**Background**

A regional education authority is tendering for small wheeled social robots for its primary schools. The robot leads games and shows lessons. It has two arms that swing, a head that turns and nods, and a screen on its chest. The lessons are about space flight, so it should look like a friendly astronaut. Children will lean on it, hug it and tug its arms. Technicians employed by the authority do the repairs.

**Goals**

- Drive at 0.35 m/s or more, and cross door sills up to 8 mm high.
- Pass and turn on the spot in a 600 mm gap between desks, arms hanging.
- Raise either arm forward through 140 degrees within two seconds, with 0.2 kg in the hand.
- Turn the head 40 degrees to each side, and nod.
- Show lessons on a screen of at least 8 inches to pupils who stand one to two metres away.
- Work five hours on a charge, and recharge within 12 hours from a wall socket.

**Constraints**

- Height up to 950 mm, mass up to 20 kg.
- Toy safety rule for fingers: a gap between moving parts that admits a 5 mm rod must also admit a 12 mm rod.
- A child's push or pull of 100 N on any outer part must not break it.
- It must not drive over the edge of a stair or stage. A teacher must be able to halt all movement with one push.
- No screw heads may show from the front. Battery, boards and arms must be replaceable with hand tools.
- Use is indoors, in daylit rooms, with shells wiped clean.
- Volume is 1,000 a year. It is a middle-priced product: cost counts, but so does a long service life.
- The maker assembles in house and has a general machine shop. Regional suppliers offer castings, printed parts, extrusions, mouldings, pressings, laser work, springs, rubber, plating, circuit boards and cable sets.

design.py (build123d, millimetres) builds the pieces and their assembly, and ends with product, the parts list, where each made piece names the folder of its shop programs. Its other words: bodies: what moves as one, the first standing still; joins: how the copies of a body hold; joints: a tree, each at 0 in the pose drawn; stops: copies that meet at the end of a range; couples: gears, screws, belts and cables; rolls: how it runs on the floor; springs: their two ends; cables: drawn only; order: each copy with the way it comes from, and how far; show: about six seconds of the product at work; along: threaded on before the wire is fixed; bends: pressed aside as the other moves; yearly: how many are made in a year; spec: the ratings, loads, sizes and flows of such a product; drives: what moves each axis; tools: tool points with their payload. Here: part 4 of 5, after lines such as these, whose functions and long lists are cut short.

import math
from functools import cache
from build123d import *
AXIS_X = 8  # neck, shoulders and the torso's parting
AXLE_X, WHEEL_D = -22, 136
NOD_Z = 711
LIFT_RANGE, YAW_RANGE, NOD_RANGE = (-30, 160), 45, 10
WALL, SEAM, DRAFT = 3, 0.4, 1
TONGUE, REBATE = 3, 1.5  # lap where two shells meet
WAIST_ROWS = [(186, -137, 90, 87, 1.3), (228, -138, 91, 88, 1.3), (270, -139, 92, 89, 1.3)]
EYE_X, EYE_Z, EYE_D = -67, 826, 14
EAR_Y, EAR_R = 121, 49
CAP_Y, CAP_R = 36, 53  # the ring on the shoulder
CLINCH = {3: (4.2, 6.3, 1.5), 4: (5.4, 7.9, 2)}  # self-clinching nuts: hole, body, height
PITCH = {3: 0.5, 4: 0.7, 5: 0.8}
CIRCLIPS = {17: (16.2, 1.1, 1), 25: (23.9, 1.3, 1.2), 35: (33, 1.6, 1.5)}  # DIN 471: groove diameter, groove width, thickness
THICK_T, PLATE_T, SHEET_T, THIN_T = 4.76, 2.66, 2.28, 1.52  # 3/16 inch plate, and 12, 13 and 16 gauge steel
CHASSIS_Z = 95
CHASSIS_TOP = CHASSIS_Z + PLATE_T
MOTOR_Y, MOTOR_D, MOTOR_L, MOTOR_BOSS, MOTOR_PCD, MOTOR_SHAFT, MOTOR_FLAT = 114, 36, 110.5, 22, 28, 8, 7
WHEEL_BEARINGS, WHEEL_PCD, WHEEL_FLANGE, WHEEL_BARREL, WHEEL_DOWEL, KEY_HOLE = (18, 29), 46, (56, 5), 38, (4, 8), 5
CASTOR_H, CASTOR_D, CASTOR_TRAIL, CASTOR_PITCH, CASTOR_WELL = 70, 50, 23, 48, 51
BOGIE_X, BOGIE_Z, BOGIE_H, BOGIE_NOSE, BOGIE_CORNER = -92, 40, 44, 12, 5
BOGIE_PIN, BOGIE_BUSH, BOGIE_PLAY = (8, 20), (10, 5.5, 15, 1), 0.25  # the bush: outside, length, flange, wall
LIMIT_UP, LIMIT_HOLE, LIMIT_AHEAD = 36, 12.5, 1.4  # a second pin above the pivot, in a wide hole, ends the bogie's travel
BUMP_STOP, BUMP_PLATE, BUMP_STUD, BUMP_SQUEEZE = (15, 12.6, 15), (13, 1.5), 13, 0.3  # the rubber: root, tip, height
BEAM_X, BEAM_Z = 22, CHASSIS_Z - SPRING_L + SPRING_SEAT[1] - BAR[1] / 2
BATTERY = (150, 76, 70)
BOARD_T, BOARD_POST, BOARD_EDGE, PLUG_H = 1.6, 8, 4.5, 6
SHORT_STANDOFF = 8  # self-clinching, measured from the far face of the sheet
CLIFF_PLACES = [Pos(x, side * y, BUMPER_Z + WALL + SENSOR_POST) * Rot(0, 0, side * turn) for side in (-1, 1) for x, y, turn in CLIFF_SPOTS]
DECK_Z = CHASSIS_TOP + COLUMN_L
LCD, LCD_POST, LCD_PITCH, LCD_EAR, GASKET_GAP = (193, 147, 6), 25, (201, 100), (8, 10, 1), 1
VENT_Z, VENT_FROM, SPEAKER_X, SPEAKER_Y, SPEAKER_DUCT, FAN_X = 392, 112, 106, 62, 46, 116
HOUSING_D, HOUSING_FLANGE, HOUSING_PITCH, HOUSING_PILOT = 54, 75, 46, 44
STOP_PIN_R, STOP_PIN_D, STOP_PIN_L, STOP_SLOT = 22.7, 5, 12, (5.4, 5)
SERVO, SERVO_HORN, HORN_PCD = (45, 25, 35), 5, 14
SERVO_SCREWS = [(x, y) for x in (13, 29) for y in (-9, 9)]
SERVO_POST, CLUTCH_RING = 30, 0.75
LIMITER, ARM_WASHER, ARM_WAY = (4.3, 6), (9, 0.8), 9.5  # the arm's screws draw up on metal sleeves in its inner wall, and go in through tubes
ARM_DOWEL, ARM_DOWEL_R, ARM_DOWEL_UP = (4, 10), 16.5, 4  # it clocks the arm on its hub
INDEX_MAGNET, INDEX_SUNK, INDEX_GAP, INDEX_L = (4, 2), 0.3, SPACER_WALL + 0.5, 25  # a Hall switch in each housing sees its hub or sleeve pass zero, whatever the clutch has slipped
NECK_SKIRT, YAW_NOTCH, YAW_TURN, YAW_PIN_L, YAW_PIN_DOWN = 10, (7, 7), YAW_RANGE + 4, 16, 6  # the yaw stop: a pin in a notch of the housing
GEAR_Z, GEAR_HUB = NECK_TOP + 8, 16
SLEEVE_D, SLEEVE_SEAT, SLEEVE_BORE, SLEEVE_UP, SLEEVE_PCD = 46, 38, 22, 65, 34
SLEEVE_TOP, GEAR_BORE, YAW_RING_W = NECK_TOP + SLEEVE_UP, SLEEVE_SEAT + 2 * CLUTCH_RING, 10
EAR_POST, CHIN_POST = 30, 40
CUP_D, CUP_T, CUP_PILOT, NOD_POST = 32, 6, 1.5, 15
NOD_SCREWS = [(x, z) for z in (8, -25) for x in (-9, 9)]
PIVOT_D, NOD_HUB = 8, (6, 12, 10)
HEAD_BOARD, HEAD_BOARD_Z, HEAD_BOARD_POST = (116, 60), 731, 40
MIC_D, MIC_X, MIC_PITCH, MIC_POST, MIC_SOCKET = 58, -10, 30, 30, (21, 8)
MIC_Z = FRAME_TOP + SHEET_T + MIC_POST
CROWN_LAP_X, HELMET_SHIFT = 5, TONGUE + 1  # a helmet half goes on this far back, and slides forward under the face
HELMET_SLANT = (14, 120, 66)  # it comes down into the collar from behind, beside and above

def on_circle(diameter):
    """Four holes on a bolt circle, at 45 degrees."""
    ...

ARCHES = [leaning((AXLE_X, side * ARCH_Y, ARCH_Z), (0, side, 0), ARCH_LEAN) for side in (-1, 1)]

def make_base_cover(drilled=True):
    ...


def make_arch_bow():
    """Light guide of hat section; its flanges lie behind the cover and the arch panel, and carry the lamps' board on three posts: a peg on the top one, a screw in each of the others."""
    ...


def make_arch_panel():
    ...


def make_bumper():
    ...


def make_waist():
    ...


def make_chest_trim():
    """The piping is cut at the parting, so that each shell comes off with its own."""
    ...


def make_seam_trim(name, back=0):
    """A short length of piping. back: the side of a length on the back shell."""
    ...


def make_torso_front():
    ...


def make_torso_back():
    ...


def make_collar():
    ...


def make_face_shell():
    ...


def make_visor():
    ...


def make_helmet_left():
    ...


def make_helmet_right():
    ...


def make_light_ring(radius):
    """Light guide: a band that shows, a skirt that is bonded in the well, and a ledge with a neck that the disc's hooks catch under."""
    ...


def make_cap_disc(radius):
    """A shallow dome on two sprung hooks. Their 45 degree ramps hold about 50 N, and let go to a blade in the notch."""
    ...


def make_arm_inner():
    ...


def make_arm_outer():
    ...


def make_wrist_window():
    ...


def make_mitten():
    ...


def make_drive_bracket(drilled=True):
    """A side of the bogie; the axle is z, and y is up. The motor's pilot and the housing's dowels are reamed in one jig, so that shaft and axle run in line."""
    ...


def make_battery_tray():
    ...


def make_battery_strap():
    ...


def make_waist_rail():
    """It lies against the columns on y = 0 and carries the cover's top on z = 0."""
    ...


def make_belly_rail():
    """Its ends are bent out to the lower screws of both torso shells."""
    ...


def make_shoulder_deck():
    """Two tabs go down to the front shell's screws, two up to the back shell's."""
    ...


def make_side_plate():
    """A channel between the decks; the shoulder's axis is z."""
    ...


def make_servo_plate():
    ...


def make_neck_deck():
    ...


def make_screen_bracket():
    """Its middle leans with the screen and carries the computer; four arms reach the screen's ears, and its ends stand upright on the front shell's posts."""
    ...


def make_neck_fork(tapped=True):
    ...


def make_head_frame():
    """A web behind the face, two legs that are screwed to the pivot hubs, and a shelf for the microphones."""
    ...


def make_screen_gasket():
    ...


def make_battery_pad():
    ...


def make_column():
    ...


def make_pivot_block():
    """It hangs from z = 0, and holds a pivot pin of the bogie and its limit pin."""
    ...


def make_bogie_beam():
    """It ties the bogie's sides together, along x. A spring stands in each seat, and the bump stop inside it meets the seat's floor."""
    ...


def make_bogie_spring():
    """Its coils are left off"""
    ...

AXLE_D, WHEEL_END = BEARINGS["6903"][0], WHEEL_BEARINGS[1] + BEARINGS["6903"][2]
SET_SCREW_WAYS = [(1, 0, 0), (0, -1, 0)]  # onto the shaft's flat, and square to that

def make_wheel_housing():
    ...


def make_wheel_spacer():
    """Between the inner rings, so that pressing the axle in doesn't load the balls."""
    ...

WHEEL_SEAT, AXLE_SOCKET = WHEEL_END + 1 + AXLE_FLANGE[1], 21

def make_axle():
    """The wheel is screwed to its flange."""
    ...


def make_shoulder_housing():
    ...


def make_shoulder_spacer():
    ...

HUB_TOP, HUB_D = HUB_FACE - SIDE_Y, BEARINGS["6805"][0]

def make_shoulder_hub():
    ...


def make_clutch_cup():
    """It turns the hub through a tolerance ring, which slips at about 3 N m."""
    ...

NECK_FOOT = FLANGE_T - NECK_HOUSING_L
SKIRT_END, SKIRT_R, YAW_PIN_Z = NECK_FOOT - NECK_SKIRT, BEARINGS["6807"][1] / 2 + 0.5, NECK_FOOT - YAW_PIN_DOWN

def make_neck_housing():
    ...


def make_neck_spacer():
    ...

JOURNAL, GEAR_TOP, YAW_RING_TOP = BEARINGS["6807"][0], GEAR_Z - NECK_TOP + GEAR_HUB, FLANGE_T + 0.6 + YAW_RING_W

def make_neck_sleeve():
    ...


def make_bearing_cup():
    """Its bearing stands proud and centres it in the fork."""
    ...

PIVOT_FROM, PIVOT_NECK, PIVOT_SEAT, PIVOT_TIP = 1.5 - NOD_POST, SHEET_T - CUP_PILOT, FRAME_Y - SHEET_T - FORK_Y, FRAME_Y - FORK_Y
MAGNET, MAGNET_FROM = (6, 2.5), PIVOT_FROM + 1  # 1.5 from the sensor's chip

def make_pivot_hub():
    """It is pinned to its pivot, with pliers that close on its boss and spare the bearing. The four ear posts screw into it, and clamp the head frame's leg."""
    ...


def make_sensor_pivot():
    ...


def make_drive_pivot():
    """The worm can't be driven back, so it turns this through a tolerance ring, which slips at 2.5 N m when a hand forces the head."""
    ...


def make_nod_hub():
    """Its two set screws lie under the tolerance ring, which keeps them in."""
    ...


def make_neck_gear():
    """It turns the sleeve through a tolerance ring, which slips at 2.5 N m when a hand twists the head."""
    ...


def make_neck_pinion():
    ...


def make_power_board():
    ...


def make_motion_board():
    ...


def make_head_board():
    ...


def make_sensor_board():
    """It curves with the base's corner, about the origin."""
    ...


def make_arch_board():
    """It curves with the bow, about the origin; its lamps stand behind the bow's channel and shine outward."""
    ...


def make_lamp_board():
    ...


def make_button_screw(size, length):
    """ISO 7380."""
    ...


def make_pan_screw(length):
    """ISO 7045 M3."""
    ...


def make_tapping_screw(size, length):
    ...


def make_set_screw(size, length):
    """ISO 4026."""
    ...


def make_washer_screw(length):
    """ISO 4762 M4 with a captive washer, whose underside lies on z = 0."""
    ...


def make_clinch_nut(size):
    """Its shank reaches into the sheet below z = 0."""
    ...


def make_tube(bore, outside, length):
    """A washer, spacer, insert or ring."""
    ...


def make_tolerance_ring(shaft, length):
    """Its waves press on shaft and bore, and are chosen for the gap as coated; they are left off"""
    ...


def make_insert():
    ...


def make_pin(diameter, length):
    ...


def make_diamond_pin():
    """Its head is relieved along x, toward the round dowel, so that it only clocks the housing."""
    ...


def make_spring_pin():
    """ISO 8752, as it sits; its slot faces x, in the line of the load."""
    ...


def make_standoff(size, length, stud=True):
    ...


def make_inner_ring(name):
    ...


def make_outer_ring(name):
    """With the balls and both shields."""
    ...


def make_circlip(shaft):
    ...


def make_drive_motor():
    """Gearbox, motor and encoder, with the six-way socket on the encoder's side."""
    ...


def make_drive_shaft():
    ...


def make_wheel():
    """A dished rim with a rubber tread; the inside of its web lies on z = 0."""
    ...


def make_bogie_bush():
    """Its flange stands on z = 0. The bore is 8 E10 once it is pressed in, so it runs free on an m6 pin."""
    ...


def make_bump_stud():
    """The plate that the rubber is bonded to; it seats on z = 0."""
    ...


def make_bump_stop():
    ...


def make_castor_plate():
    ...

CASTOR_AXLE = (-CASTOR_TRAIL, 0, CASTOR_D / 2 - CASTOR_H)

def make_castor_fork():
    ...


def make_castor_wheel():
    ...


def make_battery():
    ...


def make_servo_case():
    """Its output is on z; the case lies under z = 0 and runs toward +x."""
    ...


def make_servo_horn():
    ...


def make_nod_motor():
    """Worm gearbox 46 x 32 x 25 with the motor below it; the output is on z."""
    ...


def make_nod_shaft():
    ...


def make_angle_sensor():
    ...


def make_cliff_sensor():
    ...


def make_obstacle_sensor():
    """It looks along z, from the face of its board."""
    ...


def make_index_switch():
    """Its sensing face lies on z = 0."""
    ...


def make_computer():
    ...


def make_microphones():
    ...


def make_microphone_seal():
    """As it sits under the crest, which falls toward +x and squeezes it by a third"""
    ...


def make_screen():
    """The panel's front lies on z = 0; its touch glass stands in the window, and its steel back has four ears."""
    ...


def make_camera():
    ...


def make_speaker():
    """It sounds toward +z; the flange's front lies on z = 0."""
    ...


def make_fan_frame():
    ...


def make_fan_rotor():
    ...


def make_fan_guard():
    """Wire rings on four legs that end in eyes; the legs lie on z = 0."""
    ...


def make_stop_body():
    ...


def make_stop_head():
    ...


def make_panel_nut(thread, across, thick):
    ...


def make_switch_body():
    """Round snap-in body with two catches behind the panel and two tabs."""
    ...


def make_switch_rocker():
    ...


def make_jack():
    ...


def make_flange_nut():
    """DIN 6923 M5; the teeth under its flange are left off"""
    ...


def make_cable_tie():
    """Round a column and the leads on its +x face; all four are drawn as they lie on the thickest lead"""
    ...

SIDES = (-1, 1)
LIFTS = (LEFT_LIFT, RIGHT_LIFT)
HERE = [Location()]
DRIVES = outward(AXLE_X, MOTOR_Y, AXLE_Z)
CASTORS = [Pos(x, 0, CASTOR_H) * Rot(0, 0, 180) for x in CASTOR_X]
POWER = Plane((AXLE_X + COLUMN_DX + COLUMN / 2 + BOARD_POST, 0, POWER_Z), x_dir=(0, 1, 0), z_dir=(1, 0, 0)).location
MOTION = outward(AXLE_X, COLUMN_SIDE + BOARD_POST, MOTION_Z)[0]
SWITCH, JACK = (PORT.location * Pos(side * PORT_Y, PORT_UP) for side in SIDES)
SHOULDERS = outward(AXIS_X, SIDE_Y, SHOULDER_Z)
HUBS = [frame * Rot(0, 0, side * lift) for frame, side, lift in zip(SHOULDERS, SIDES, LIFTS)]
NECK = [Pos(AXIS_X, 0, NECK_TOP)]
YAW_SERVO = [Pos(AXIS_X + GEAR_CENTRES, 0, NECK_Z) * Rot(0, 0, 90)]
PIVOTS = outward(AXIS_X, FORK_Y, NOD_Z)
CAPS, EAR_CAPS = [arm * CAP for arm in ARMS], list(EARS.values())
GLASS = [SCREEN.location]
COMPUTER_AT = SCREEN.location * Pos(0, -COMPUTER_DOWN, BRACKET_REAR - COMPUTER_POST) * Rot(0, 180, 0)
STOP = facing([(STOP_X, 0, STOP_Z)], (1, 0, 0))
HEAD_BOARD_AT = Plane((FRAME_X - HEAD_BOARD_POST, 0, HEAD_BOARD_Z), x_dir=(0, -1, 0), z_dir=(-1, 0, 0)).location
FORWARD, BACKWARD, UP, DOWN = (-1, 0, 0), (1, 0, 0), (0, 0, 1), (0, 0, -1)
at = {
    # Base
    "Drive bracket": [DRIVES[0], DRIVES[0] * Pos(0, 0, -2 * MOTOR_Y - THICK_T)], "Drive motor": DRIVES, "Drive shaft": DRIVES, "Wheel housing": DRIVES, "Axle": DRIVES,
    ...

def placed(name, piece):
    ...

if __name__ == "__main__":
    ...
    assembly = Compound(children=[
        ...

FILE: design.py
        *placed("Drive bracket", make_drive_bracket()),  # Drive bracket
        *placed("Drive bracket screw", make_button_screw(5, 16)),  # Drive bracket screw
        *placed("Bogie bush", make_bogie_bush()),  # Bogie bush
        *placed("Bogie pin", make_pin(*BOGIE_PIN)),  # Bogie pin
        *placed("Limit pin", make_pin(*BOGIE_PIN)),  # Limit pin
        *placed("Pivot block", make_pivot_block()),  # Pivot block
        *placed("Pivot block screw", make_button_screw(5, 12)),  # Pivot block screw
        Pos(BEAM_X, 0, BEAM_Z) * Rot(0, 0, 90) * make_bogie_beam(),  # Bogie beam-1
        *placed("Bogie spring", make_bogie_spring()),  # Bogie spring
        *placed("Bump stop", make_bump_stop()),  # Bump stop
        *placed("Bump stop stud", make_bump_stud()),  # Bump stop stud
        *placed("Drive motor", make_drive_motor()),  # Drive motor
        *placed("Drive shaft", make_drive_shaft()),  # Drive shaft
        *placed("Motor screw", make_pan_screw(10)),  # Motor screw
        *placed("Axle", make_axle()),  # Axle
        *placed("Axle set screw", make_set_screw(4, 5)),  # Axle set screw
        *placed("Wheel housing", make_wheel_housing()),  # Wheel housing
        *placed("Wheel bearing inner", make_inner_ring("6903")),  # Wheel bearing inner
        *placed("Wheel bearing outer", make_outer_ring("6903")),  # Wheel bearing outer
        *placed("Wheel spacer", make_wheel_spacer()),  # Wheel spacer
        *placed("Axle circlip", make_circlip(AXLE_D)),  # Axle circlip
        *placed("Housing dowel", make_pin(*WHEEL_DOWEL)),  # Housing dowel
        *placed("Diamond pin", make_diamond_pin()),  # Diamond pin
        *placed("Wheel housing screw", make_button_screw(4, 10)),  # Wheel housing screw
        *placed("Wheel", make_wheel()),  # Wheel
        *placed("Wheel screw", make_button_screw(4, 10)),  # Wheel screw
        *placed("Castor plate", make_castor_plate()),  # Castor plate
        *placed("Castor fork", make_castor_fork()),  # Castor fork
        *placed("Castor wheel", make_castor_wheel()),  # Castor wheel
        *placed("Castor spacer", make_tube(5.3, 10, CHASSIS_Z - CASTOR_H)),  # Castor spacer
        *placed("Castor screw", make_button_screw(5, 35)),  # Castor screw
        *placed("Castor nut", make_flange_nut()),  # Castor nut
        *placed("Column", make_column()),  # Column
        *placed("Column screw", make_button_screw(5, 12)),  # Column screw
        Pos(AXLE_X, 0, CHASSIS_TOP) * make_battery_tray(),  # Battery tray-1
        Pos(AXLE_X, 0, CHASSIS_TOP + THIN_T) * make_battery(),  # Battery-1
        Pos(AXLE_X, 0, CHASSIS_TOP + THIN_T + BATTERY[2]) * make_battery_pad(),  # Battery pad-1
        Pos(AXLE_X, 0, CHASSIS_TOP + THIN_T) * make_battery_strap(),  # Battery strap-1
        *placed("Strap screw", make_button_screw(4, 8)),  # Strap screw
        *placed("Board post", make_standoff(3, BOARD_POST)),  # Board post
        POWER * make_power_board(),  # Power board-1
        MOTION * make_motion_board(),  # Motion board-1
        *placed("Board screw", make_pan_screw(6)),  # Board screw
        *placed("Waist rail", make_waist_rail()),  # Waist rail

        *placed("Belly rail", make_belly_rail()),  # Belly rail
        *placed("Rail screw", make_button_screw(4, 10)),  # Rail screw
        *placed("Waist nut", make_clinch_nut(4)),  # Waist nut
        *placed("Rail nut", make_clinch_nut(4)),  # Rail nut
        *placed("Cable tie", make_cable_tie()),  # Cable tie
        make_bumper(),  # Bumper-1
        *placed("Cliff sensor", make_cliff_sensor()),  # Cliff sensor
        *placed("Obstacle sensor", make_obstacle_sensor()),  # Obstacle sensor
        *placed("Sensor board", make_sensor_board()),  # Sensor board
        *placed("Sensor screw", make_tapping_screw(2.9, 9.5)),  # Sensor screw
        *placed("Bumper screw", make_button_screw(4, 8)),  # Bumper screw
        make_base_cover(),  # Base cover-1
        *placed("Arch bow", make_arch_bow()),  # Arch bow
        *placed("Arch board", make_arch_board()),  # Arch board
        *placed("Arch screw", make_tapping_screw(2.9, 6.5)),  # Arch screw
        *placed("Arch panel", make_arch_panel()),  # Arch panel
        SWITCH * make_switch_body(),  # Main switch-1
        SWITCH * make_switch_rocker(),  # Switch rocker-1
        JACK * make_jack(),  # Charging socket-1
        JACK * Pos(0, 0, -WALL - 3) * make_panel_nut(12, 14, 3),  # Socket nut-1
        make_waist(),  # Waist band-1
        *placed("Waist screw", make_button_screw(4, 12)),  # Waist screw
        Pos(0, 0, DECK_Z) * make_shoulder_deck(),  # Shoulder deck-1
        *placed("Side plate", make_side_plate()),  # Side plate
        *placed("Deck nut", make_clinch_nut(4)),  # Deck nut
        *placed("Side plate nut", make_clinch_nut(4)),  # Side plate nut
        *placed("Deck screw", make_button_screw(4, 8)),  # Deck screw
        *placed("Shoulder housing", make_shoulder_housing()),  # Shoulder housing
        *placed("Shoulder bearing inner", make_inner_ring("6805")),  # Shoulder bearing inner
        *placed("Shoulder bearing outer", make_outer_ring("6805")),  # Shoulder bearing outer
        *placed("Shoulder spacer", make_shoulder_spacer()),  # Shoulder spacer
        *placed("Shoulder hub", make_shoulder_hub()),  # Shoulder hub
        *placed("Stop pin", make_pin(STOP_PIN_D, STOP_PIN_L)),  # Stop pin
        *placed("Lead bush", make_tube(4, 5.9, 5)),  # Lead bush
        *placed("Hub circlip", make_circlip(25)),  # Hub circlip
        *placed("Shoulder housing screw", make_button_screw(4, 12)),  # Shoulder housing screw
        *placed("Servo post", make_standoff(4, SERVO_POST, False)),  # Servo post
        *placed("Servo plate", make_servo_plate()),  # Servo plate
        *placed("Servo plate screw", make_button_screw(4, 8)),  # Servo plate screw
        *placed("Servo", make_servo_case()),  # Servo
        *placed("Servo horn", make_servo_horn()),  # Servo horn
        *placed("Servo screw", make_pan_screw(6)),  # Servo screw
        *placed("Clutch cup", make_clutch_cup()),  # Clutch cup
        *placed("Clutch screw", make_pan_screw(6)),  # Clutch screw
        *placed("Tolerance ring", make_tolerance_ring(HUB_D, 10)),  # Tolerance ring
        *placed("Index magnet", make_pin(*INDEX_MAGNET)),  # Index magnet
        *placed("Index switch", make_index_switch()),  # Index switch
        *placed("Index nut", make_panel_nut(5, 8, 2.5)),  # Index nut
        NECK[0] * Pos(0, 0, -SHEET_T) * make_neck_deck(),  # Neck deck-1
        NECK[0] * make_neck_housing(),  # Neck housing-1
        *placed("Neck bearing inner", make_inner_ring("6807")),  # Neck bearing inner
        *placed("Neck bearing outer", make_outer_ring("6807")),  # Neck bearing outer
        NECK[0] * make_neck_spacer(),  # Neck spacer-1
        *placed("Neck housing screw", make_button_screw(4, 8)),  # Neck housing screw
        NECK[0] * make_neck_sleeve(),  # Neck sleeve-1
        NECK[0] * Pos(0, 0, NECK_FOOT - CIRCLIPS[35][2]) * make_circlip(35),  # Sleeve circlip-1
        NECK[0] * Pos(-HOUSING_D / 2 - 0.5, 0, YAW_PIN_Z) * Rot(0, 90, 0) * make_pin(STOP_PIN_D, YAW_PIN_L),  # Yaw pin-1
        *placed("Collar nut", make_clinch_nut(4)),  # Collar nut
        Pos(AXIS_X, 0, GEAR_Z) * make_neck_gear(),  # Neck gear-1
        NECK[0] * Pos(0, 0, YAW_RING_TOP - YAW_RING_W) * make_tolerance_ring(SLEEVE_SEAT, YAW_RING_W),  # Yaw tolerance ring-1
        YAW_SERVO[0] * Pos(0, 0, SERVO_HORN) * make_neck_pinion(),  # Neck pinion-1
        *placed("Pinion screw", make_pan_screw(8)),  # Pinion screw
        make_collar(),  # Neck collar-1
        *placed("Collar screw", make_button_screw(4, 8)),  # Collar screw
        make_torso_front(),  # Torso front-1
        GLASS[0] * Pos(0, 0, -WALL - GASKET_GAP) * make_screen_gasket(),  # Screen gasket-1
        GLASS[0] * Pos(0, 0, -WALL - GASKET_GAP) * make_screen(),  # Touch screen-1
        *placed("Screen post", make_standoff(3, LCD_POST, False)),  # Screen post
        make_screen_bracket(),  # Screen bracket-1
        *placed("Screen screw", make_pan_screw(6)),  # Screen screw
        *placed("Computer post", make_tube(3, CLINCH[3][0], SHORT_STANDOFF)),  # Computer post
        COMPUTER_AT * make_computer(),  # Computer-1
        *placed("Computer screw", make_pan_screw(6)),  # Computer screw
        *placed("Bracket screw", make_tapping_screw(3.5, 13)),  # Bracket screw
        *placed("Front shell screw", make_tapping_screw(3.5, 13)),  # Front shell screw
        make_torso_back(),  # Torso back-1
        *placed("Speaker", make_speaker()),  # Speaker
        *placed("Speaker screw", make_tapping_screw(2.9, 9.5)),  # Speaker screw
        Pos(FAN_X, 0, VENT_Z) * Rot(0, 90, 0) * make_fan_frame(),  # Fan-1
        Pos(FAN_X, 0, VENT_Z) * Rot(0, 90, 0) * make_fan_rotor(),  # Fan rotor-1
        Pos(FAN_X - 10, 0, VENT_Z) * Rot(0, -90, 0) * make_fan_guard(),  # Fan guard-1
        *placed("Fan screw", make_tapping_screw(2.9, 19)),  # Fan screw
        STOP[0] * make_stop_body(),  # Stop button-1
        STOP[0] * make_stop_head(),  # Stop button head-1
        STOP[0] * Pos(0, 0, -WALL - 4) * make_panel_nut(16, 20, 4),  # Stop button nut-1
        *placed("Back shell screw", make_button_screw(4, 8)),  # Back shell screw
        make_chest_trim(),  # Chest piping-1
        make_seam_trim("left"),  # Left flank piping-1
        make_seam_trim("right"),  # Right flank piping-1
        make_seam_trim("chest", -1),  # Left shoulder piping-1
        make_seam_trim("chest", 1),  # Right shoulder piping-1
        make_seam_trim("left", -1),  # Left back piping-1
        make_seam_trim("right", 1),  # Right back piping-1
        *placed("Arm inner shell", make_arm_inner()),  # Arm inner shell
        *placed("Mitten", make_mitten()),  # Mitten
        *placed("Arm outer shell", make_arm_outer()),  # Arm outer shell
        *placed("Wrist window", make_wrist_window()),  # Wrist window
        *placed("Lamp board", make_lamp_board()),  # Lamp board
        *placed("Lamp screw", make_tapping_screw(3.5, 9.5)),  # Lamp screw
        *placed("Arm limiter", make_tube(*LIMITER, WALL)),  # Arm limiter
        *placed("Arm dowel", make_pin(*ARM_DOWEL)),  # Arm dowel
        *placed("Arm screw", make_washer_screw(10)),  # Arm screw
        *placed("Shoulder ring", make_light_ring(CAP_R)),  # Shoulder ring
        *placed("Shoulder disc", make_cap_disc(CAP_R)),  # Shoulder disc
        Pos(AXIS_X, 0, SLEEVE_TOP) * make_neck_fork(),  # Neck fork-1
        *placed("Fork screw", make_button_screw(4, 10)),  # Fork screw
        PIVOTS[0] * make_drive_pivot(),  # Drive pivot-1
        PIVOTS[1] * make_sensor_pivot(),  # Sensor pivot-1
        *placed("Bearing cup", make_bearing_cup()),  # Bearing cup
        *placed("Pivot bearing inner", make_inner_ring("688")),  # Pivot bearing inner
        *placed("Pivot bearing outer", make_outer_ring("688")),  # Pivot bearing outer
        *placed("Cup screw", make_pan_screw(12)),  # Cup screw
        PIVOTS[0] * Pos(0, 0, -NOD_POST) * make_nod_motor(),  # Nod motor-1
        PIVOTS[0] * Pos(0, 0, -NOD_POST) * Rot(0, 0, 90) * make_nod_shaft(),  # Nod shaft-1
        PIVOTS[0] * Pos(0, 0, PIVOT_FROM) * make_nod_hub(),  # Nod hub-1
        *placed("Nod set screw", make_set_screw(3, 3)),  # Nod set screw
        PIVOTS[0] * Pos(0, 0, PIVOT_FROM) * make_tolerance_ring(*NOD_HUB[1:]),  # Nod tolerance ring-1
        *placed("Nod motor post", make_standoff(3, NOD_POST)),  # Nod motor post
        *placed("Nod motor screw", make_pan_screw(6)),  # Nod motor screw
        PIVOTS[1] * Pos(0, 0, MAGNET_FROM) * make_pin(*MAGNET),  # Sensor magnet-1
        PIVOTS[1] * Pos(0, 0, -NOD_POST) * Rot(0, 180, 0) * make_angle_sensor(),  # Angle sensor-1
        *placed("Angle sensor post", make_standoff(3, NOD_POST, False)),  # Angle sensor post
        *placed("Angle sensor screw", make_pan_screw(6)),  # Angle sensor screw
        make_head_frame(),  # Head frame-1
        *placed("Head board nut", make_clinch_nut(3)),  # Head board nut
        *placed("Pivot hub", make_pivot_hub()),  # Pivot hub
        *placed("Pivot pin", make_spring_pin()),  # Pivot pin
        *placed("Head board post", make_standoff(3, HEAD_BOARD_POST)),  # Head board post
        HEAD_BOARD_AT * make_head_board(),  # Head board-1
        *placed("Head board screw", make_pan_screw(6)),  # Head board screw
        *placed("Microphone post", make_standoff(3, MIC_POST)),  # Microphone post
        *placed("Microphone nut", make_clinch_nut(3)),  # Microphone nut
        Pos(MIC_X, 0, MIC_Z) * make_microphones(),  # Microphone array-1
        *placed("Microphone screw", make_pan_screw(6)),  # Microphone screw
        *placed("Microphone seal", make_microphone_seal()),  # Microphone seal
        make_face_shell(),  # Face shell-1
        make_visor(),  # Visor-1
        Pos(EYE_X, 0, EYE_Z) * Rot(0, -90, 0) * make_camera(),  # Camera-1
        *placed("Face insert", make_insert()),  # Face insert
        *placed("Chin post", make_standoff(4, CHIN_POST)),  # Chin post
        *placed("Face screw", make_button_screw(4, 8)),  # Face screw
        *placed("Ear post", make_standoff(4, EAR_POST)),  # Ear post
        *placed("Ear screw", make_button_screw(4, 10)),  # Ear screw
        make_helmet_left(),  # Helmet left-1
        make_helmet_right(),  # Helmet right-1
        *placed("Ear ring", make_light_ring(EAR_R)),  # Ear ring
        *placed("Ear disc", make_cap_disc(EAR_R)),  # Ear disc
    ])


# ======== The product's lists

def every(*kinds, part=0, of=1):
    """The names of all copies of some pieces, or of one of several equal shares of them."""
    share = {kind: len(at.get(kind, HERE)) // of for kind in kinds}
    return [f"{kind}-{part * share[kind] + k + 1}" for kind in kinds for k in range(share[kind])]


def made(name, material, finish):
    return {name: {"folder": name.lower().replace(" ", "_"), "material": material, "finish": finish}}


def family(material, finish, *names):
    return {key: value for name in names for key, value in made(name, material, finish).items()}


def thread(size, start, end, male=False, pitch=None):
    return {"male": male, "d": size, "pitch": pitch or PITCH[size], "from": list(start), "to": list(end)}


def tapped_at(size, spots, start, end):
    return [thread(size, (x, y, start), (x, y, end)) for x, y in spots]


def unit(name, material, finish, grams, threads=()):
    return {"bought": name, "material": material, "finish": finish, "grams": grams} | ({"threads": list(threads)} if threads else {})


def standard(name, *roles):
    return {role: {"bought": name} for role in roles}


def standoffs(size, length, *roles, stud=True):
    ends = [thread(size, (0, 0, length), (0, 0, length - min(2 * size, length - 1))), thread(size, (0, 0, 0), (0, 0, -2 * size if stud else 2 * size), stud)]
    name = f"male-female hexagon spacer M{size} x {length} + {2 * size}" if stud else f"hexagon spacer M{size} x {length}, tapped at both ends"
    return {role: unit(name, "brass", "brass", round(length * size ** 2 / 46, 1), ends) for role in roles}


WHITE, GLOW = "#f1f2f1 plastic", "#9fa4b8 plastic"
DRIVE_UNIT = "planetary gear motor 36 mm, 12 V, 100:1, 60 rpm, 3 N m, 2 A, with Hall encoder"
SERVO_UNIT = "serial bus servo 45 x 25 x 35, 12 V, 345:1 steel gears, 1.6 N m rated, 4.9 N m stall, 12-bit magnetic encoder"
NOD_UNIT = "self-locking gear motor with worm, 12 V 0.5 A, 6 rpm, 1.5 N m, 6 mm D shaft"
CASTOR_UNIT = "swivel castor, top plate 60 x 60, 50 x 20 rubber, 40 kg"
BUMP_UNIT = "rubber foot with stud 15 x 15, M4 x 13, 9 kg"
STOP_UNIT = "mushroom stop switch M16, latching, twist release, 1 NC, 24 V 3 A"
SWITCH_UNIT = "round rocker switch, hole 20, on-off, 10 A, for panels to 3 mm"
JACK_UNIT = "charging jack for a 5.5 x 2.5 barrel plug, M12 bush, 24 V 5 A"
FAN_UNIT = "axial fan 50 x 50 x 10 with brushless motor, 5 V 1 W"
PIPING = "EPDM piping profile 4.4 x 2, self-adhesive, cut to length"
FRONT_PIPING = {"Chest piping": 7, "Left flank piping": 1.1, "Right flank piping": 1.1}  # grams
BACK_PIPING = {"Left shoulder piping": 2, "Right shoulder piping": 2, "Left back piping": 0.8, "Right back piping": 0.8}
CLINCHED = {"Chassis nut": "Chassis", "Strap nut": "Chassis", "Waist nut": "Waist rail", "Rail nut": "Belly rail", "Deck nut": "Shoulder deck",
            "Side plate nut": "Side plate", "Collar nut": "Neck deck"}

pieces = {
    **family("ABS", WHITE, "Base cover", "Arch panel", "Torso front", "Torso back", "Neck collar", "Arm inner shell", "Arm outer shell", "Shoulder disc",
             "Face shell", "Helmet left", "Helmet right", "Ear disc"),
    **family("PC", GLOW, "Arch bow", "Shoulder ring", "Ear ring"),  # opal light guides, grey while unlit
    **family("PC", "#0b0c10 plastic", "Visor", "Wrist window"),  # smoked
    **made("Waist band", "ABS", "#08090a plastic"), **made("Bumper", "ABS", "#0e1a24 plastic"), **made("Mitten", "ABS", "#394556 plastic"),
    **family("PA6", "#2c2c2c plastic", "Neck pinion"),
    **family("mild steel S235", "zinc steel", "Chassis", "Drive bracket", "Battery tray", "Battery strap", "Waist rail", "Belly rail", "Shoulder deck", "Side plate",
             "Servo plate", "Neck deck", "Screen bracket", "Neck fork", "Head frame"),
    **family("aluminium 6061-T6", "aluminium", "Column", "Pivot block", "Bogie beam", "Wheel housing", "Wheel spacer", "Shoulder housing", "Shoulder spacer",
             "Neck housing", "Neck spacer", "Bearing cup", "Pivot hub"),
    **family("aluminium 6061-T6", "dark grey anodised", "Shoulder hub", "Clutch cup", "Neck sleeve", "Neck gear"),  # hard anodised and greased where the tolerance rings slip
    **made("Bogie spring", "stainless steel 304", "stainless steel"),
    **family("stainless steel 303", "stainless steel", "Axle", "Drive pivot", "Sensor pivot", "Nod hub"),
    **family("foam", "black foam", "Screen gasket", "Battery pad"),
    **family("FR4", "green", "Power board", "Motion board"), **family("FR4", "black", "Head board", "Sensor board"), **family("FR4", "white", "Lamp board", "Arch board"),
    "Drive motor": unit(DRIVE_UNIT, "steel and zinc", "steel", 409, tapped_at(3, on_circle(MOTOR_PCD), 0, -7)), "Drive shaft": unit(DRIVE_UNIT, "steel C45", "steel", 11),
    "Servo": unit(SERVO_UNIT, "aluminium and PA6", "black plastic", 70, tapped_at(3, SERVO_SCREWS, 0, -5)),
    "Servo horn": unit(SERVO_UNIT, "aluminium", "aluminium", 5, tapped_at(3, on_circle(HORN_PCD), SERVO_HORN, 0.3)),
    "Nod motor": unit(NOD_UNIT, "zinc alloy", "zinc alloy", 147, tapped_at(3, NOD_SCREWS, 0, -6.5)), "Nod shaft": unit(NOD_UNIT, "steel", "steel", 4.7),
    "Wheel": unit("robot drive wheel 136 x 24, rubber tread, bore 18, four holes on a 30 circle, 30 kg", "PA6 with a rubber tread", "black rubber", 210),
    "Castor plate": unit(CASTOR_UNIT, "zinc steel", "zinc steel", 86), "Castor fork": unit(CASTOR_UNIT, "zinc steel", "zinc steel", 93),
    "Castor wheel": unit(CASTOR_UNIT, "rubber", "grey", 33),
    "Battery": unit("lithium-ion battery pack 4S6P 14.8 V 21 Ah, with protection board and thermistor", "18650 cells in shrink sleeve", "blue plastic", 1320),
    "Touch screen": unit("9 inch LCD touch screen with four mounting ears, 5 V 4 W", "glass and steel", "#101014 plastic", 340),
    "Computer": unit("Pico-ITX Android computer board with heat sink, Wi-Fi and 2 x 5 W amplifier, 5 V 8 W", "FR4", "green", 110),
    "Camera": unit("USB camera, 14 mm barrel, 5 V 0.5 W", "glass and ABS", "black plastic", 8),
    "Microphone array": unit("USB four-microphone array, 5 V 0.3 W", "FR4", "green", 10),
    "Angle sensor": unit("AS5600 magnetic angle sensor module, 12 bit, 3.3 V", "FR4", "blue", 3),
    "Cliff sensor": unit("infrared cliff sensor module, analogue, 3.3 V", "FR4", "blue", 4),
    "Obstacle sensor": unit("VL53L7CX time-of-flight sensor module with cover glass, 8 x 8 zones, 90 degrees, 3.3 V", "FR4", "black plastic", 2),
    "Index switch": unit("Hall switch in an M5 x 25 barrel, 3.3 V, with three-core lead", "brass", "nickel", 3, [thread(5, (0, 0, INDEX_L), (0, 0, 0), True)]),
    "Microphone seal": unit("self-adhesive foam ring, bore 6, 12 across, 7 thick", "foam", "black foam", 0.05),
    "Speaker": unit("2 inch speaker with square flange, 4 ohm 5 W", "zinc steel", "zinc steel", 106),
    "Fan": unit(FAN_UNIT, "PBT", "black plastic", 14), "Fan rotor": unit(FAN_UNIT, "PBT", "dark grey plastic", 6),
    "Fan guard": unit("wire finger guard 50 x 50, holes 40 apart", "steel wire", "nickel", 6),
    "Stop button": unit(STOP_UNIT, "PA6", "black plastic", 10, [thread(16, (0, 0, 0), (0, 0, -14), True, 1)]), "Stop button head": unit(STOP_UNIT, "PA6", "red plastic", 6),
    "Stop button nut": unit(STOP_UNIT, "PA6", "grey plastic", 1.5, [thread(16, (0, 0, 0), (0, 0, 4), pitch=1)]),
    "Main switch": unit(SWITCH_UNIT, "PA6", "black plastic", 4.1), "Switch rocker": unit(SWITCH_UNIT, "PC", "black plastic", 1.6),
    "Charging socket": unit(JACK_UNIT, "PA6", "black plastic", 2.6, [thread(12, (0, 0, 0), (0, 0, -14), True, 1)]),
    "Socket nut": unit(JACK_UNIT, "brass", "nickel", 1.4, [thread(12, (0, 0, 0), (0, 0, 3), pitch=1)]),
    **{name: unit(PIPING, "rubber EPDM", "#161c22 rubber", grams) for name, grams in (FRONT_PIPING | BACK_PIPING).items()},
    **standard("BEARING 6903", "Wheel bearing inner", "Wheel bearing outer"), **standard("BEARING 6805", "Shoulder bearing inner", "Shoulder bearing outer"),
    **standard("BEARING 688", "Pivot bearing inner", "Pivot bearing outer"),
    "Neck bearing inner": unit("ball bearing 6807-2Z, 35 x 47 x 7", "bearing steel", "steel", 10), "Neck bearing outer": unit("ball bearing 6807-2Z, 35 x 47 x 7", "bearing steel", "steel", 19),
    "Axle circlip": unit("retaining ring DIN 471 for a 17 mm shaft", "spring steel", "blackened steel", 0.8) | {"flexible": True},
    "Hub circlip": unit("retaining ring DIN 471 for a 25 mm shaft", "spring steel", "blackened steel", 1.8) | {"flexible": True},
    "Sleeve circlip": unit("retaining ring DIN 471 for a 35 mm shaft", "spring steel", "blackened steel", 3) | {"flexible": True},
    "Grommet": unit("nylon snap bushing for a 16 mm hole, 13 mm bore, panels to 3 mm", "PA6", "black plastic", 0.7),
    "Cable tie": unit("cable tie 3.6 x 140, nylon, 180 N", "PA66", "white plastic", 0.6) | {"flexible": True},
    "Tolerance ring": unit("tolerance ring 25 x 10, slipping at 3 N m", "stainless spring steel", "stainless steel", 1.5),
    "Yaw tolerance ring": unit("tolerance ring 38 x 10, slipping at 2.5 N m", "stainless spring steel", "stainless steel", 2.2) | {"flexible": True},
    "Nod tolerance ring": unit("tolerance ring 12 x 10, slipping at 2.5 N m", "stainless spring steel", "stainless steel", 0.7),
    "Castor spacer": unit("spacer sleeve M5, 10 x 25", "aluminium", "aluminium", 4),
    "Bogie bush": unit("flanged self-lubricating plain bush 8 x 10 x 5.5, flange 15, bore E10", "acetal (POM)", "yellow plastic", 0.36),
    **{name: unit("hardened dowel pin 8 m6 x 20, steel, ISO 8734", "hardened steel, 60 HRC", "ground steel", 7.9) for name in ("Bogie pin", "Limit pin")},
    "Bump stop": unit(BUMP_UNIT, "rubber", "black rubber", 2.43), "Bump stop stud": unit(BUMP_UNIT, "zinc steel", "zinc steel", 2.64, [thread(4, (0, 0, 0), (0, 0, BUMP_STUD), True)]),
    **standard("ISO2338 4x8", "Housing dowel"), **standard("ISO2338 4x10", "Arm dowel"),
    "Diamond pin": unit("diamond locating pin, head 4 g6 x 3, shank 4 m6 x 5, hardened and ground", "hardened steel, 60 HRC", "ground steel", 0.7),
    "Pivot pin": unit("slotted spring pin ISO 8752 3 x 16, heavy duty, 6.32 kN", "spring steel", "oiled spring steel", 0.53) | {"flexible": True},
    "Arm limiter": unit("knurled compression limiter for M4, 6 x 3", "brass", "brass", 0.35),
    "Arm screw": unit("socket cap screw M4 x 10 with captive washer and locking patch, class 8.8", "steel, class 8.8", "zinc steel", 2.3,
                      [thread(4, (0, 0, 0), (0, 0, ARM_WASHER[1] - 10), True)]),
    **standard("MAGNET 4x2", "Index magnet"), **standard("ISO4035 M5", "Index nut"),
    "Stop pin": unit("hardened dowel pin 5 m6 x 12, steel, ISO 8734", "hardened steel, 60 HRC", "ground steel", 1.85),
    "Yaw pin": unit("hardened dowel pin 5 m6 x 16, steel, ISO 8734", "hardened steel, 60 HRC", "ground steel", 2.47),
    **standard("MAGNET 6x2.5", "Sensor magnet"),  # magnetised across its diameter, which the name can't say
    **standard("INSERT M4x8", "Face insert"), **standard("CLINCH M4", *CLINCHED), **standard("CLINCH M3", "Head board nut", "Microphone nut"),
    **standard("STANDOFF M3x8", "Computer post"),
    # Machine screws in the frame, the drives, the castors and the joints are bought with a locking patch (DIN 267-28), which their names can't say
    **standard("ISO4026 M4x5", "Axle set screw"), **standard("ISO4026 M3x3", "Nod set screw"),
    **standard("ISO7045 M3x6", "Board screw", "Servo screw", "Clutch screw", "Screen screw", "Computer screw", "Nod motor screw", "Angle sensor screw", "Head board screw", "Microphone screw"),
    **standard("ISO7045 M3x8", "Pinion screw"), **standard("ISO7045 M3x10", "Motor screw"), **standard("ISO7045 M3x12", "Cup screw"),
    **standard("ISO7380 M4x8", "Strap screw", "Bumper screw", "Servo plate screw", "Neck housing screw", "Back shell screw", "Face screw", "Deck screw", "Collar screw"),
    **standard("ISO7380 M4x10", "Rail screw", "Ear screw", "Fork screw", "Wheel housing screw", "Wheel screw"),
    **standard("ISO7380 M4x12", "Waist screw", "Shoulder housing screw"), **standard("ISO7380 M5x12", "Column screw", "Pivot block screw"),
    **standard("ISO7380 M5x16", "Drive bracket screw"), **standard("ISO7380 M5x35", "Castor screw"),
    "Castor nut": unit("serrated flange nut M5, class 8, zinc plated, DIN 6923", "steel, class 8", "zinc steel", 2.1, tapped_at(5, [(0, 0)], 0, 5)),
    "Lead bush": unit("nylon cable bush for a 6 mm hole, bore 4, 5 long", "PA6", "white plastic", 0.09),
    **standard("TAPPING 2.9x6.5", "Arch screw"), **standard("TAPPING 2.9x9.5", "Sensor screw", "Speaker screw"), **standard("TAPPING 2.9x19", "Fan screw"),
    **standard("TAPPING 3.5x9.5", "Lamp screw"), **standard("TAPPING 3.5x13", "Bracket screw", "Front shell screw"),
    **standoffs(3, LCD_POST, "Screen post", stud=False), **standoffs(3, BOARD_POST, "Board post"), **standoffs(3, MIC_POST, "Microphone post"),
    **standoffs(3, NOD_POST, "Nod motor post"), **standoffs(3, NOD_POST, "Angle sensor post", stud=False), **standoffs(3, HEAD_BOARD_POST, "Head board post"),
    **standoffs(4, SERVO_POST, "Servo post", stud=False), **standoffs(4, EAR_POST, "Ear post"), **standoffs(4, CHIN_POST, "Chin post"),
}

HANDS, ENDS = ("left", "right"), ("front", "rear")


def half(k, *kinds):
    return every(*kinds, part=k, of=2)


bodies = {
    "frame": ["Chassis-1"],
    **{f"{hand} wheel": half(k, "Drive shaft", "Axle", "Axle set screw", "Wheel bearing inner", "Wheel spacer", "Axle circlip", "Wheel", "Wheel screw") for k, hand in enumerate(HANDS)},
    "bogie": every("Bogie beam", "Drive bracket", "Drive bracket screw", "Bogie bush", "Drive motor", "Motor screw", "Wheel housing", "Housing dowel", "Diamond pin",
                   "Wheel housing screw", "Wheel bearing outer"),
    **{f"{end} castor fork": [f"Castor fork-{k + 1}"] for k, end in enumerate(ENDS)}, **{f"{end} castor wheel": [f"Castor wheel-{k + 1}"] for k, end in enumerate(ENDS)},
    **{f"{hand} arm": [f"Servo horn-{k + 1}", f"Lamp board-{k + 1}", f"Index magnet-{k + 1}",
                       *half(k, "Clutch cup", "Clutch screw", "Tolerance ring", "Shoulder hub", "Stop pin", "Lead bush", "Hub circlip", "Shoulder bearing inner", "Shoulder spacer", "Arm inner shell",
                             "Arm outer shell", "Mitten", "Wrist window", "Arm limiter", "Arm dowel", "Arm screw", "Lamp screw", "Shoulder ring", "Shoulder disc")] for k, hand in enumerate(HANDS)},
    "pinion": ["Servo horn-3", *every("Neck pinion", "Pinion screw")],
    "neck": ["Index magnet-3",
             *every("Neck sleeve", "Neck bearing inner", "Neck spacer", "Sleeve circlip", "Yaw pin", "Neck gear", "Yaw tolerance ring", "Neck fork", "Fork screw", "Bearing cup", "Pivot bearing outer",
                    "Cup screw", "Nod motor", "Nod motor post", "Nod motor screw", "Angle sensor", "Angle sensor post", "Angle sensor screw")],
    "head": [*half(1, "Lamp board"),
             *every("Head frame", "Ear post", "Ear screw", "Head board nut", "Drive pivot", "Sensor pivot", "Nod hub", "Nod set screw", "Nod tolerance ring",
                    "Pivot bearing inner", "Nod shaft", "Sensor magnet", "Pivot hub", "Pivot pin", "Head board post", "Head board", "Head board screw", "Microphone nut",
                    "Microphone post", "Microphone array", "Microphone screw", "Microphone seal", "Face shell", "Visor", "Camera", "Face insert", "Chin post", "Face screw",
                    "Helmet left", "Helmet right", "Ear ring", "Ear disc")],
    "fan rotor": ["Fan rotor-1"], "stop button": ["Stop button head-1"], "rocker": ["Switch rocker-1"],
}


def joined(how, *kinds):
    """For each two pieces, joins every copy of the first to the copy of the second that it belongs to."""
    return [[one, every(second)[k * len(every(second)) // len(every(first))], how] for first, second in kinds for k, one in enumerate(every(first))]


joins = [
    *joined("press", ("Wheel bearing outer", "Wheel housing"), ("Shoulder bearing outer", "Shoulder housing"), ("Neck bearing outer", "Neck housing"),
            ("Pivot bearing outer", "Bearing cup"), ("Bogie bush", "Drive bracket"), ("Bogie pin", "Pivot block"), ("Limit pin", "Pivot block"),
            ("Housing dowel", "Wheel housing"), ("Diamond pin", "Wheel housing"), ("Stop pin", "Shoulder hub"), ("Arm dowel", "Shoulder hub"), ("Yaw pin", "Neck sleeve"),
            ("Pivot pin", "Pivot hub")),
    ["Pivot pin-1", "Drive pivot-1", "press"], ["Pivot pin-2", "Sensor pivot-1", "press"],
    # The journals are j6 and are drawn at their nominal size; shoulders and circlips locate the rings
    *joined("press", ("Wheel bearing inner", "Axle"), ("Shoulder bearing inner", "Shoulder hub"), ("Neck bearing inner", "Neck sleeve")),
    ["Pivot bearing inner-1", "Drive pivot-1", "press"], ["Pivot bearing inner-2", "Sensor pivot-1", "press"],
    # Tolerance rings grip by their waves and slip under overload
    *joined("press", ("Tolerance ring", "Clutch cup"), ("Tolerance ring", "Shoulder hub"), ("Nod tolerance ring", "Nod hub"), ("Nod tolerance ring", "Drive pivot"),
            ("Yaw tolerance ring", "Neck sleeve"), ("Yaw tolerance ring", "Neck gear")),
    # Nuts and standoffs are clinched into the sheet, and the knurled inserts and limiters are melted in
    *joined("press", *CLINCHED.items(), ("Head board nut", "Head frame"), ("Microphone nut", "Head frame"), ("Computer post", "Screen bracket"), ("Face insert", "Face shell"),
            ("Arm limiter", "Arm inner shell")),
    *joined("glue", ("Arch bow", "Base cover"), ("Arch panel", "Arch bow"), ("Visor", "Face shell"), ("Camera", "Face shell"),
            ("Arm outer shell", "Arm inner shell"), ("Mitten", "Arm inner shell"), ("Mitten", "Arm outer shell"), ("Wrist window", "Arm outer shell"),
            ("Shoulder ring", "Arm outer shell"), ("Battery pad", "Battery strap"), ("Screen gasket", "Touch screen"),
            ("Microphone seal", "Microphone array"), ("Lead bush", "Shoulder hub"),
            ("Sensor magnet", "Sensor pivot"), *[(name, "Torso front") for name in FRONT_PIPING], *[(name, "Torso back") for name in BACK_PIPING]),
    ["Ear ring-1", "Helmet left-1", "glue"], ["Ear ring-2", "Helmet right-1", "glue"],
    *[[magnet, holder, "glue"] for magnet, holder in zip(every("Index magnet"), every("Shoulder hub", "Neck sleeve"))],
    *joined("snap", ("Shoulder disc", "Shoulder ring"), ("Ear disc", "Ear ring"), ("Main switch", "Base cover"), ("Grommet", "Chassis")),
    *joined("tie", ("Cable tie", "Column")),
]


def spot(place, x=0, y=0, z=0):
    return list((place * Pos(x, y, z)).position)


def way(place, x=0, y=0, z=1):
    return list((place * Pos(x, y, z)).position - place.position)


def hinge(name, carrier, moves, point, axis, limits=None, **more):
    return {"name": name, "type": "hinge", "on": carrier, "moves": moves, "at": point, "axis": axis} | ({"range": list(limits)} if limits else {}) | more


# From the bump stops squeezed by a fifth, to the wheels hanging 7 below the castors
ROCKING = [round(math.degrees((LIMIT_AHEAD + side * (LIMIT_HOLE - BOGIE_PIN[0]) / 2) / LIMIT_UP), 1) for side in SIDES]
joints = [
    hinge("bogie", "frame", "bogie", [BOGIE_X, 0, BOGIE_Z], [0, 1, 0], ROCKING, lifted=True),  # it hangs on its limit pins when the robot is lifted; in use an uneven floor moves it
    *[hinge(f"{hand} wheel", "bogie", f"{hand} wheel", spot(frame, z=WHEEL_SEAT), [0, -1, 0]) for hand, frame in zip(HANDS, DRIVES)],
    *[hinge(f"{end} swivel", "frame", f"{end} castor fork", spot(place, z=-8), [0, 0, 1]) for end, place in zip(ENDS, CASTORS)],
    *[hinge(f"{end} castor", f"{end} castor fork", f"{end} castor wheel", spot(place, *CASTOR_AXLE), [0, -1, 0]) for end, place in zip(ENDS, CASTORS)],
    *[hinge(f"{hand} shoulder", "frame", f"{hand} arm", spot(frame, z=19), [0, 1, 0], [limit - lift for limit in LIFT_RANGE]) for hand, frame, lift in zip(HANDS, SHOULDERS, LIFTS)],
    hinge("head yaw", "frame", "neck", spot(NECK[0]), [0, 0, 1], (-YAW_RANGE, YAW_RANGE)),
    hinge("yaw pinion", "frame", "pinion", spot(YAW_SERVO[0]), [0, 0, 1]),
    hinge("head pitch", "neck", "head", [AXIS_X, 0, NOD_Z], [0, 1, 0], (-NOD_RANGE, NOD_RANGE)),
    hinge("fan", "frame", "fan rotor", [FAN_X - 5, 0, VENT_Z], [1, 0, 0]),
    {"name": "stop", "type": "slide", "on": "frame", "moves": "stop button", "at": spot(STOP[0]), "axis": [-1, 0, 0], "range": [0, 4],
     "holds_by": ["Stop button-1", "Stop button head-1"]},
    hinge("main switch", "frame", "rocker", spot(SWITCH), way(SWITCH, -1, 0, 0), (0, 20), holds_by=["Main switch-1", "Switch rocker-1"]),
]

drives = [
    *[{"joint": f"{hand} wheel", "by": half(k, "Drive motor", "Drive shaft"), "rated": 3, "peak": 3, "speed": 340} for k, hand in enumerate(HANDS)],  # the drivers limit at 2 A
    *[{"joint": f"{hand} shoulder", "by": [f"Servo-{k + 1}", f"Servo horn-{k + 1}"], "rated": 1.6, "peak": 2.1, "speed": 90} for k, hand in enumerate(HANDS)],  # at 2 A
    {"joint": "head yaw", "by": ["Servo-3", "Servo horn-3"], "rated": 1, "peak": 2, "speed": 60},  # at 1 A; the tolerance ring slips well under the 4 N m that the pinion bears
    {"joint": "head pitch", "by": ["Nod motor-1", "Nod shaft-1"], "rated": 1.5, "peak": 2.5, "speed": 36},  # the worm locks itself; the tolerance ring sets the peak
    {"joint": "fan", "by": ["Fan-1", "Fan rotor-1"], "rated": 0.001, "peak": 0.002, "speed": 27000},
]


def put(names, direction=None, travel=30):
    return {"put": names if isinstance(names, list) else [names]} | ({"from": list(direction), "travel": travel} if direction else {})


def group(name, *steps):
    return {"group": name, "steps": list(steps)}


def both_ways(direction):
    return list(direction), [-v for v in direction]


def bearing(kind, number, direction, travel=45):
    return put([f"{kind} bearing inner-{number}", f"{kind} bearing outer-{number}"], direction, travel)


def drive_steps(k):
    """The axle is pressed into its bearings before the motor's shaft slides into it."""
    (out, inward), hand = both_ways(way(DRIVES[k])), HANDS[k]
    return [group(f"{hand} wheel housing", put(half(k, "Wheel housing")), put(half(k, "Housing dowel", "Diamond pin"), inward), bearing("Wheel", 2 * k + 1, inward),
                  put(half(k, "Wheel spacer"), out), bearing("Wheel", 2 * k + 2, out), put(half(k, "Axle"), out, 45), put(half(k, "Axle circlip"), inward)),
            group(f"{hand} drive", put(half(k, "Drive bracket")), put(half(k, "Bogie bush"), inward), put(half(k, "Drive motor", "Drive shaft"), inward, 45),
                  put(half(k, "Motor screw"), out), put(f"@{hand} wheel housing", out), put(half(k, "Wheel housing screw"), inward, 120),
                  *[put(screw, way(DRIVES[k], *along)) for screw, along in zip(half(k, "Axle set screw"), SET_SCREW_WAYS)]),
            group(f"{hand} pivot block", put(half(k, "Pivot block")), put(half(k, "Bogie pin", "Limit pin"), out)), put(f"@{hand} pivot block", DOWN),
            put(half(k, "Pivot block screw"), UP)]


def bogie_steps(k):
    out, hand = way(DRIVES[k]), HANDS[k]
    return [put(f"@{hand} drive", out, 130), put(half(k, "Drive bracket screw"), out), put(half(k, "Wheel"), out, 40), put(half(k, "Wheel screw"), out)]


def arch_steps(k):
    out, inward = both_ways(way(ARCHES[k].location))
    return [group(f"{HANDS[k]} bow", put(half(k, "Arch bow")), put(half(k, "Arch board"), inward, 10), put(half(k, "Arch screw"), inward, 15), put(half(k, "Arch panel"), out, 10)),
            {"put": [f"@{HANDS[k]} bow"], "path": [[8 * v for v in inward], [0, 0, -110]]}]

def shoulder_steps(k):
    (out, inward), hand = both_ways(way(SHOULDERS[k])), HANDS[k]
    return [group(f"{hand} hub", put(half(k, "Shoulder hub")), put(half(k, "Stop pin"), inward, 15), put(half(k, "Arm dowel"), out, 15), put([*half(k, "Lead bush"), f"Index magnet-{k + 1}"], way(HUBS[k], 0, -1, 0))),
            group(f"{hand} shoulder housing", put(half(k, "Shoulder housing")), bearing("Shoulder", 2 * k + 1, inward), put(half(k, "Shoulder spacer"), out, 45),
                  bearing("Shoulder", 2 * k + 2, out), put(f"@{hand} hub", out, 70), put(half(k, "Hub circlip"), inward), put(f"Index switch-{k + 1}", DOWN), put(f"Index nut-{k + 1}", DOWN)),
            group(f"{hand} servo", put(half(k, "Servo plate")), put(every("Servo", "Servo horn", part=k, of=3), inward), put(every("Servo screw", part=k, of=3), out),
                  put(half(k, "Clutch cup"), out), put(half(k, "Clutch screw"), out), put(half(k, "Tolerance ring"), out)),
            group(f"{hand} shoulder", put(half(k, "Side plate")), put(every("Side plate nut", part=2 * k, of=4), UP, 10),
                  put(every("Side plate nut", part=2 * k + 1, of=4), DOWN, 10), put(f"@{hand} shoulder housing", out, 50), put(half(k, "Servo post"), inward),
                  put(half(k, "Shoulder housing screw"), out, 55), put(f"@{hand} servo", inward), put(half(k, "Servo plate screw"), inward, 45)),
            put(f"@{hand} shoulder", UP, 40), put(every("Deck screw", part=k, of=4), DOWN, 15)]


def arm_steps(k):
    (out, inward), hand = both_ways(way(SHOULDERS[k])), HANDS[k]
    return [group(f"{hand} arm cover", put(half(k, "Arm outer shell")), put(half(k, "Wrist window"), out), put(half(k, "Shoulder ring"), out)),
            group(f"{hand} limb", put(half(k, "Arm inner shell")), put(half(k, "Arm limiter"), inward, 10), put(half(k, "Mitten"), out, 50), put(f"@{hand} arm cover", out, 50)),
            put(f"@{hand} limb", out), put(half(k, "Arm screw"), out, 70), put(f"Lamp board-{k + 1}", out), put(half(k, "Lamp screw"), out), put(half(k, "Shoulder disc"), out)]


def pivot_steps(k, inside):
    out, inward = both_ways(way(PIVOTS[k]))
    return [{"put": [inside], "path": [[(PIVOT_TIP + 1) * v for v in inward], [0, 0, 100]]},
            group(f"{HANDS[k]} cup", put(half(k, "Bearing cup")), bearing("Pivot", k + 1, inward, 15)), put(f"@{HANDS[k]} cup", out)]


def ear_steps(k):
    out, (back, aside, up) = way(EAR_CAPS[k]), HELMET_SLANT
    return [{"put": [f"Helmet {HANDS[k]}-1"], "path": [[HELMET_SHIFT, 0, 0], [0, SIDES[k] * (TONGUE + SEAM), 0], [back, SIDES[k] * aside, up]]},
            put(half(k, "Ear ring"), out), put(f"Lamp board-{k + 3}", out), put(half(k, "Ear screw"), out), put(half(k, "Ear disc"), out)]


def rail_steps(kind, nut, direction, first):
    return [step for k, side in enumerate((LEFT, RIGHT))
            for step in (group(f"{HANDS[k]} {kind.lower()}", put(half(k, kind)), put(half(k, nut), direction, 10)), put(f"@{HANDS[k]} {kind.lower()}", side),
                         put(every("Rail screw", part=k + first, of=4), side))]


LEFT, RIGHT = (0, -1, 0), (0, 1, 0)
PORT_OUT, PORT_IN = both_ways(way(JACK))
SCREEN_OUT, SCREEN_IN = both_ways(way(GLASS[0]))
# Service. An arm comes off by the four screws under its disc and lamp board, a helmet half by those under its disc. The back shell comes off after its two plugs.
# Then both fuses, every plug of the power and motion boards, the servos and the computer lie open; the battery is unplugged there, lifts out of the waist band
# and comes out backward under the power board.
# With the bumper and its wheel off, a drive slides off its pins after two screws, and an arch board comes out below after two.
# The leads of the base, and those of the cover's switch, socket and lamps, are fed up through the hatch as the cover is lowered, and are plugged in later in the torso.
order = [
    put("Chassis-1"), put(every("Chassis nut", "Grommet"), UP, 15), put(every("Strap nut"), DOWN, 15),
    put(every("Column"), UP), put(half(0, "Column screw"), DOWN), *drive_steps(0), *drive_steps(1),
    put(every("Bump stop", "Bump stop stud"), DOWN), put(every("Bogie spring"), DOWN), put("Bogie beam-1", DOWN), *bogie_steps(0), *bogie_steps(1),
    put(every("Castor spacer"), DOWN), *[put(half(k, "Castor plate", "Castor fork", "Castor wheel"), DOWN, 40) for k in range(2)],
    put(every("Castor screw"), DOWN, 90), put(every("Castor nut"), UP),
    put("Battery tray-1", UP, 380), *rail_steps("Waist rail", "Waist nut", DOWN, 0),
    group("bumper", put("Bumper-1"), put(every("Cliff sensor", "Obstacle sensor"), UP, 70), put(every("Sensor screw")[:len(CLIFF_PLACES)], UP, 70),
          put(every("Sensor board"), UP, 70), put(every("Sensor screw")[len(CLIFF_PLACES):], UP, 70)),
    put("@bumper", DOWN, 110), put(every("Bumper screw"), DOWN, 100),
    group("cover", put("Base cover-1"), *arch_steps(0), *arch_steps(1), put(every("Main switch", "Switch rocker"), PORT_OUT), put("Charging socket-1", PORT_OUT),
          put("Socket nut-1", PORT_IN)),
    put("@cover", UP, 420), {"put": every("Cable tie"), "in_place": "tied"}, put("Waist band-1", UP, 290), put(every("Waist screw"), UP, 100),
    *rail_steps("Belly rail", "Rail nut", FORWARD, 2),
    *[step for k, (board, side) in enumerate((("Power board-1", BACKWARD), ("Motion board-1", LEFT)))
      for step in (put(half(k, "Board post"), side), put(board, side), put(half(k, "Board screw"), side))],
    {"put": ["Battery-1"], "path": [[0, 0, WAIST_ROWS[-1][0] + 1 - CHASSIS_TOP], [220, 0, 0]]},
    group("strap", put("Battery strap-1"), put("Battery pad-1", DOWN, 90)), put("@strap", UP, 380), put(every("Strap screw"), UP, 90),
    group("deck", put("Shoulder deck-1"), put(every("Deck nut"), FORWARD, 10)), put("@deck", UP), put(half(1, "Column screw"), UP), *shoulder_steps(0), *shoulder_steps(1),
    group("neck housing", put("Neck housing-1"), bearing("Neck", 1, DOWN), put("Neck spacer-1", UP, 45), bearing("Neck", 2, UP)),
    group("sleeve", put("Neck sleeve-1"), put("Index magnet-3", FORWARD), put("Yaw tolerance ring-1", DOWN, 80), put("Neck gear-1", DOWN, 80)),
    group("neck", put("Neck deck-1"), put(every("Collar nut"), DOWN, 10), put("@neck housing", UP, 50), put(every("Neck housing screw"), DOWN, 50),
          put(["Servo-3", "Servo horn-3"], DOWN, 45), put(every("Servo screw", part=2, of=3), UP), put("Neck pinion-1", UP), put(every("Pinion screw"), UP),
          put("@sleeve", UP, 70), put("Sleeve circlip-1", DOWN), put("Yaw pin-1", FORWARD), put("Index switch-3", FORWARD), put("Index nut-3", FORWARD)),
    put("@neck", UP, 50), put(half(1, "Deck screw"), UP), put("Neck collar-1", UP, 70), put(every("Collar screw"), UP, 70),
    group("bracket", put("Screen bracket-1"), put(every("Computer post"), SCREEN_OUT, 15)),
    group("screen", put("Touch screen-1"), put(every("Screen post"), SCREEN_IN), put(half(0, "Screen screw"), SCREEN_OUT), put("@bracket", SCREEN_IN),
          put(half(1, "Screen screw"), SCREEN_IN), put("Computer-1", SCREEN_IN), put(every("Computer screw"), SCREEN_IN), put("Screen gasket-1", SCREEN_OUT)),
    group("chest", put("Torso front-1"), put("@screen", BACKWARD, 200), put(every("Bracket screw"), BACKWARD)),
    put("@chest", FORWARD, 200), put(every("Front shell screw"), BACKWARD, 25),
    group("back", put("Torso back-1"), put(every("Speaker"), FORWARD, 120), put(every("Speaker screw"), FORWARD, 120), put(every("Fan", "Fan rotor"), FORWARD, 120),
          put("Fan guard-1", FORWARD, 120), put(every("Fan screw"), FORWARD, 120), put(every("Stop button", "Stop button head"), BACKWARD, 50), put("Stop button nut-1", FORWARD, 120)),
    put("@back", BACKWARD, 150), put(every("Back shell screw"), BACKWARD, 60),
    {"put": every(*FRONT_PIPING, *BACK_PIPING), "in_place": "wound"},  # thumbed along its groove from one end
    put("Neck fork-1", UP), put(every("Fork screw"), UP),
    group("sensing pivot", put("Sensor pivot-1"), put("Sensor magnet-1", LEFT)), *pivot_steps(1, "@sensing pivot"),
    group("angle sensor", put("Angle sensor-1"), put(every("Angle sensor post"), RIGHT), put(every("Angle sensor screw"), LEFT)), put("@angle sensor", LEFT),
    put(half(1, "Cup screw"), RIGHT),
    group("nod drive", put(every("Nod motor", "Nod shaft")), put("Nod hub-1", LEFT), put(every("Nod set screw"), UP), put("Nod tolerance ring-1", LEFT),
          put("Drive pivot-1", LEFT), put(every("Nod motor post"), LEFT)), *pivot_steps(0, "@nod drive"),
    put(half(0, "Cup screw") + every("Nod motor screw"), LEFT),
    put("Pivot hub-1", LEFT), put("Pivot hub-2", RIGHT), put(every("Pivot pin"), UP),
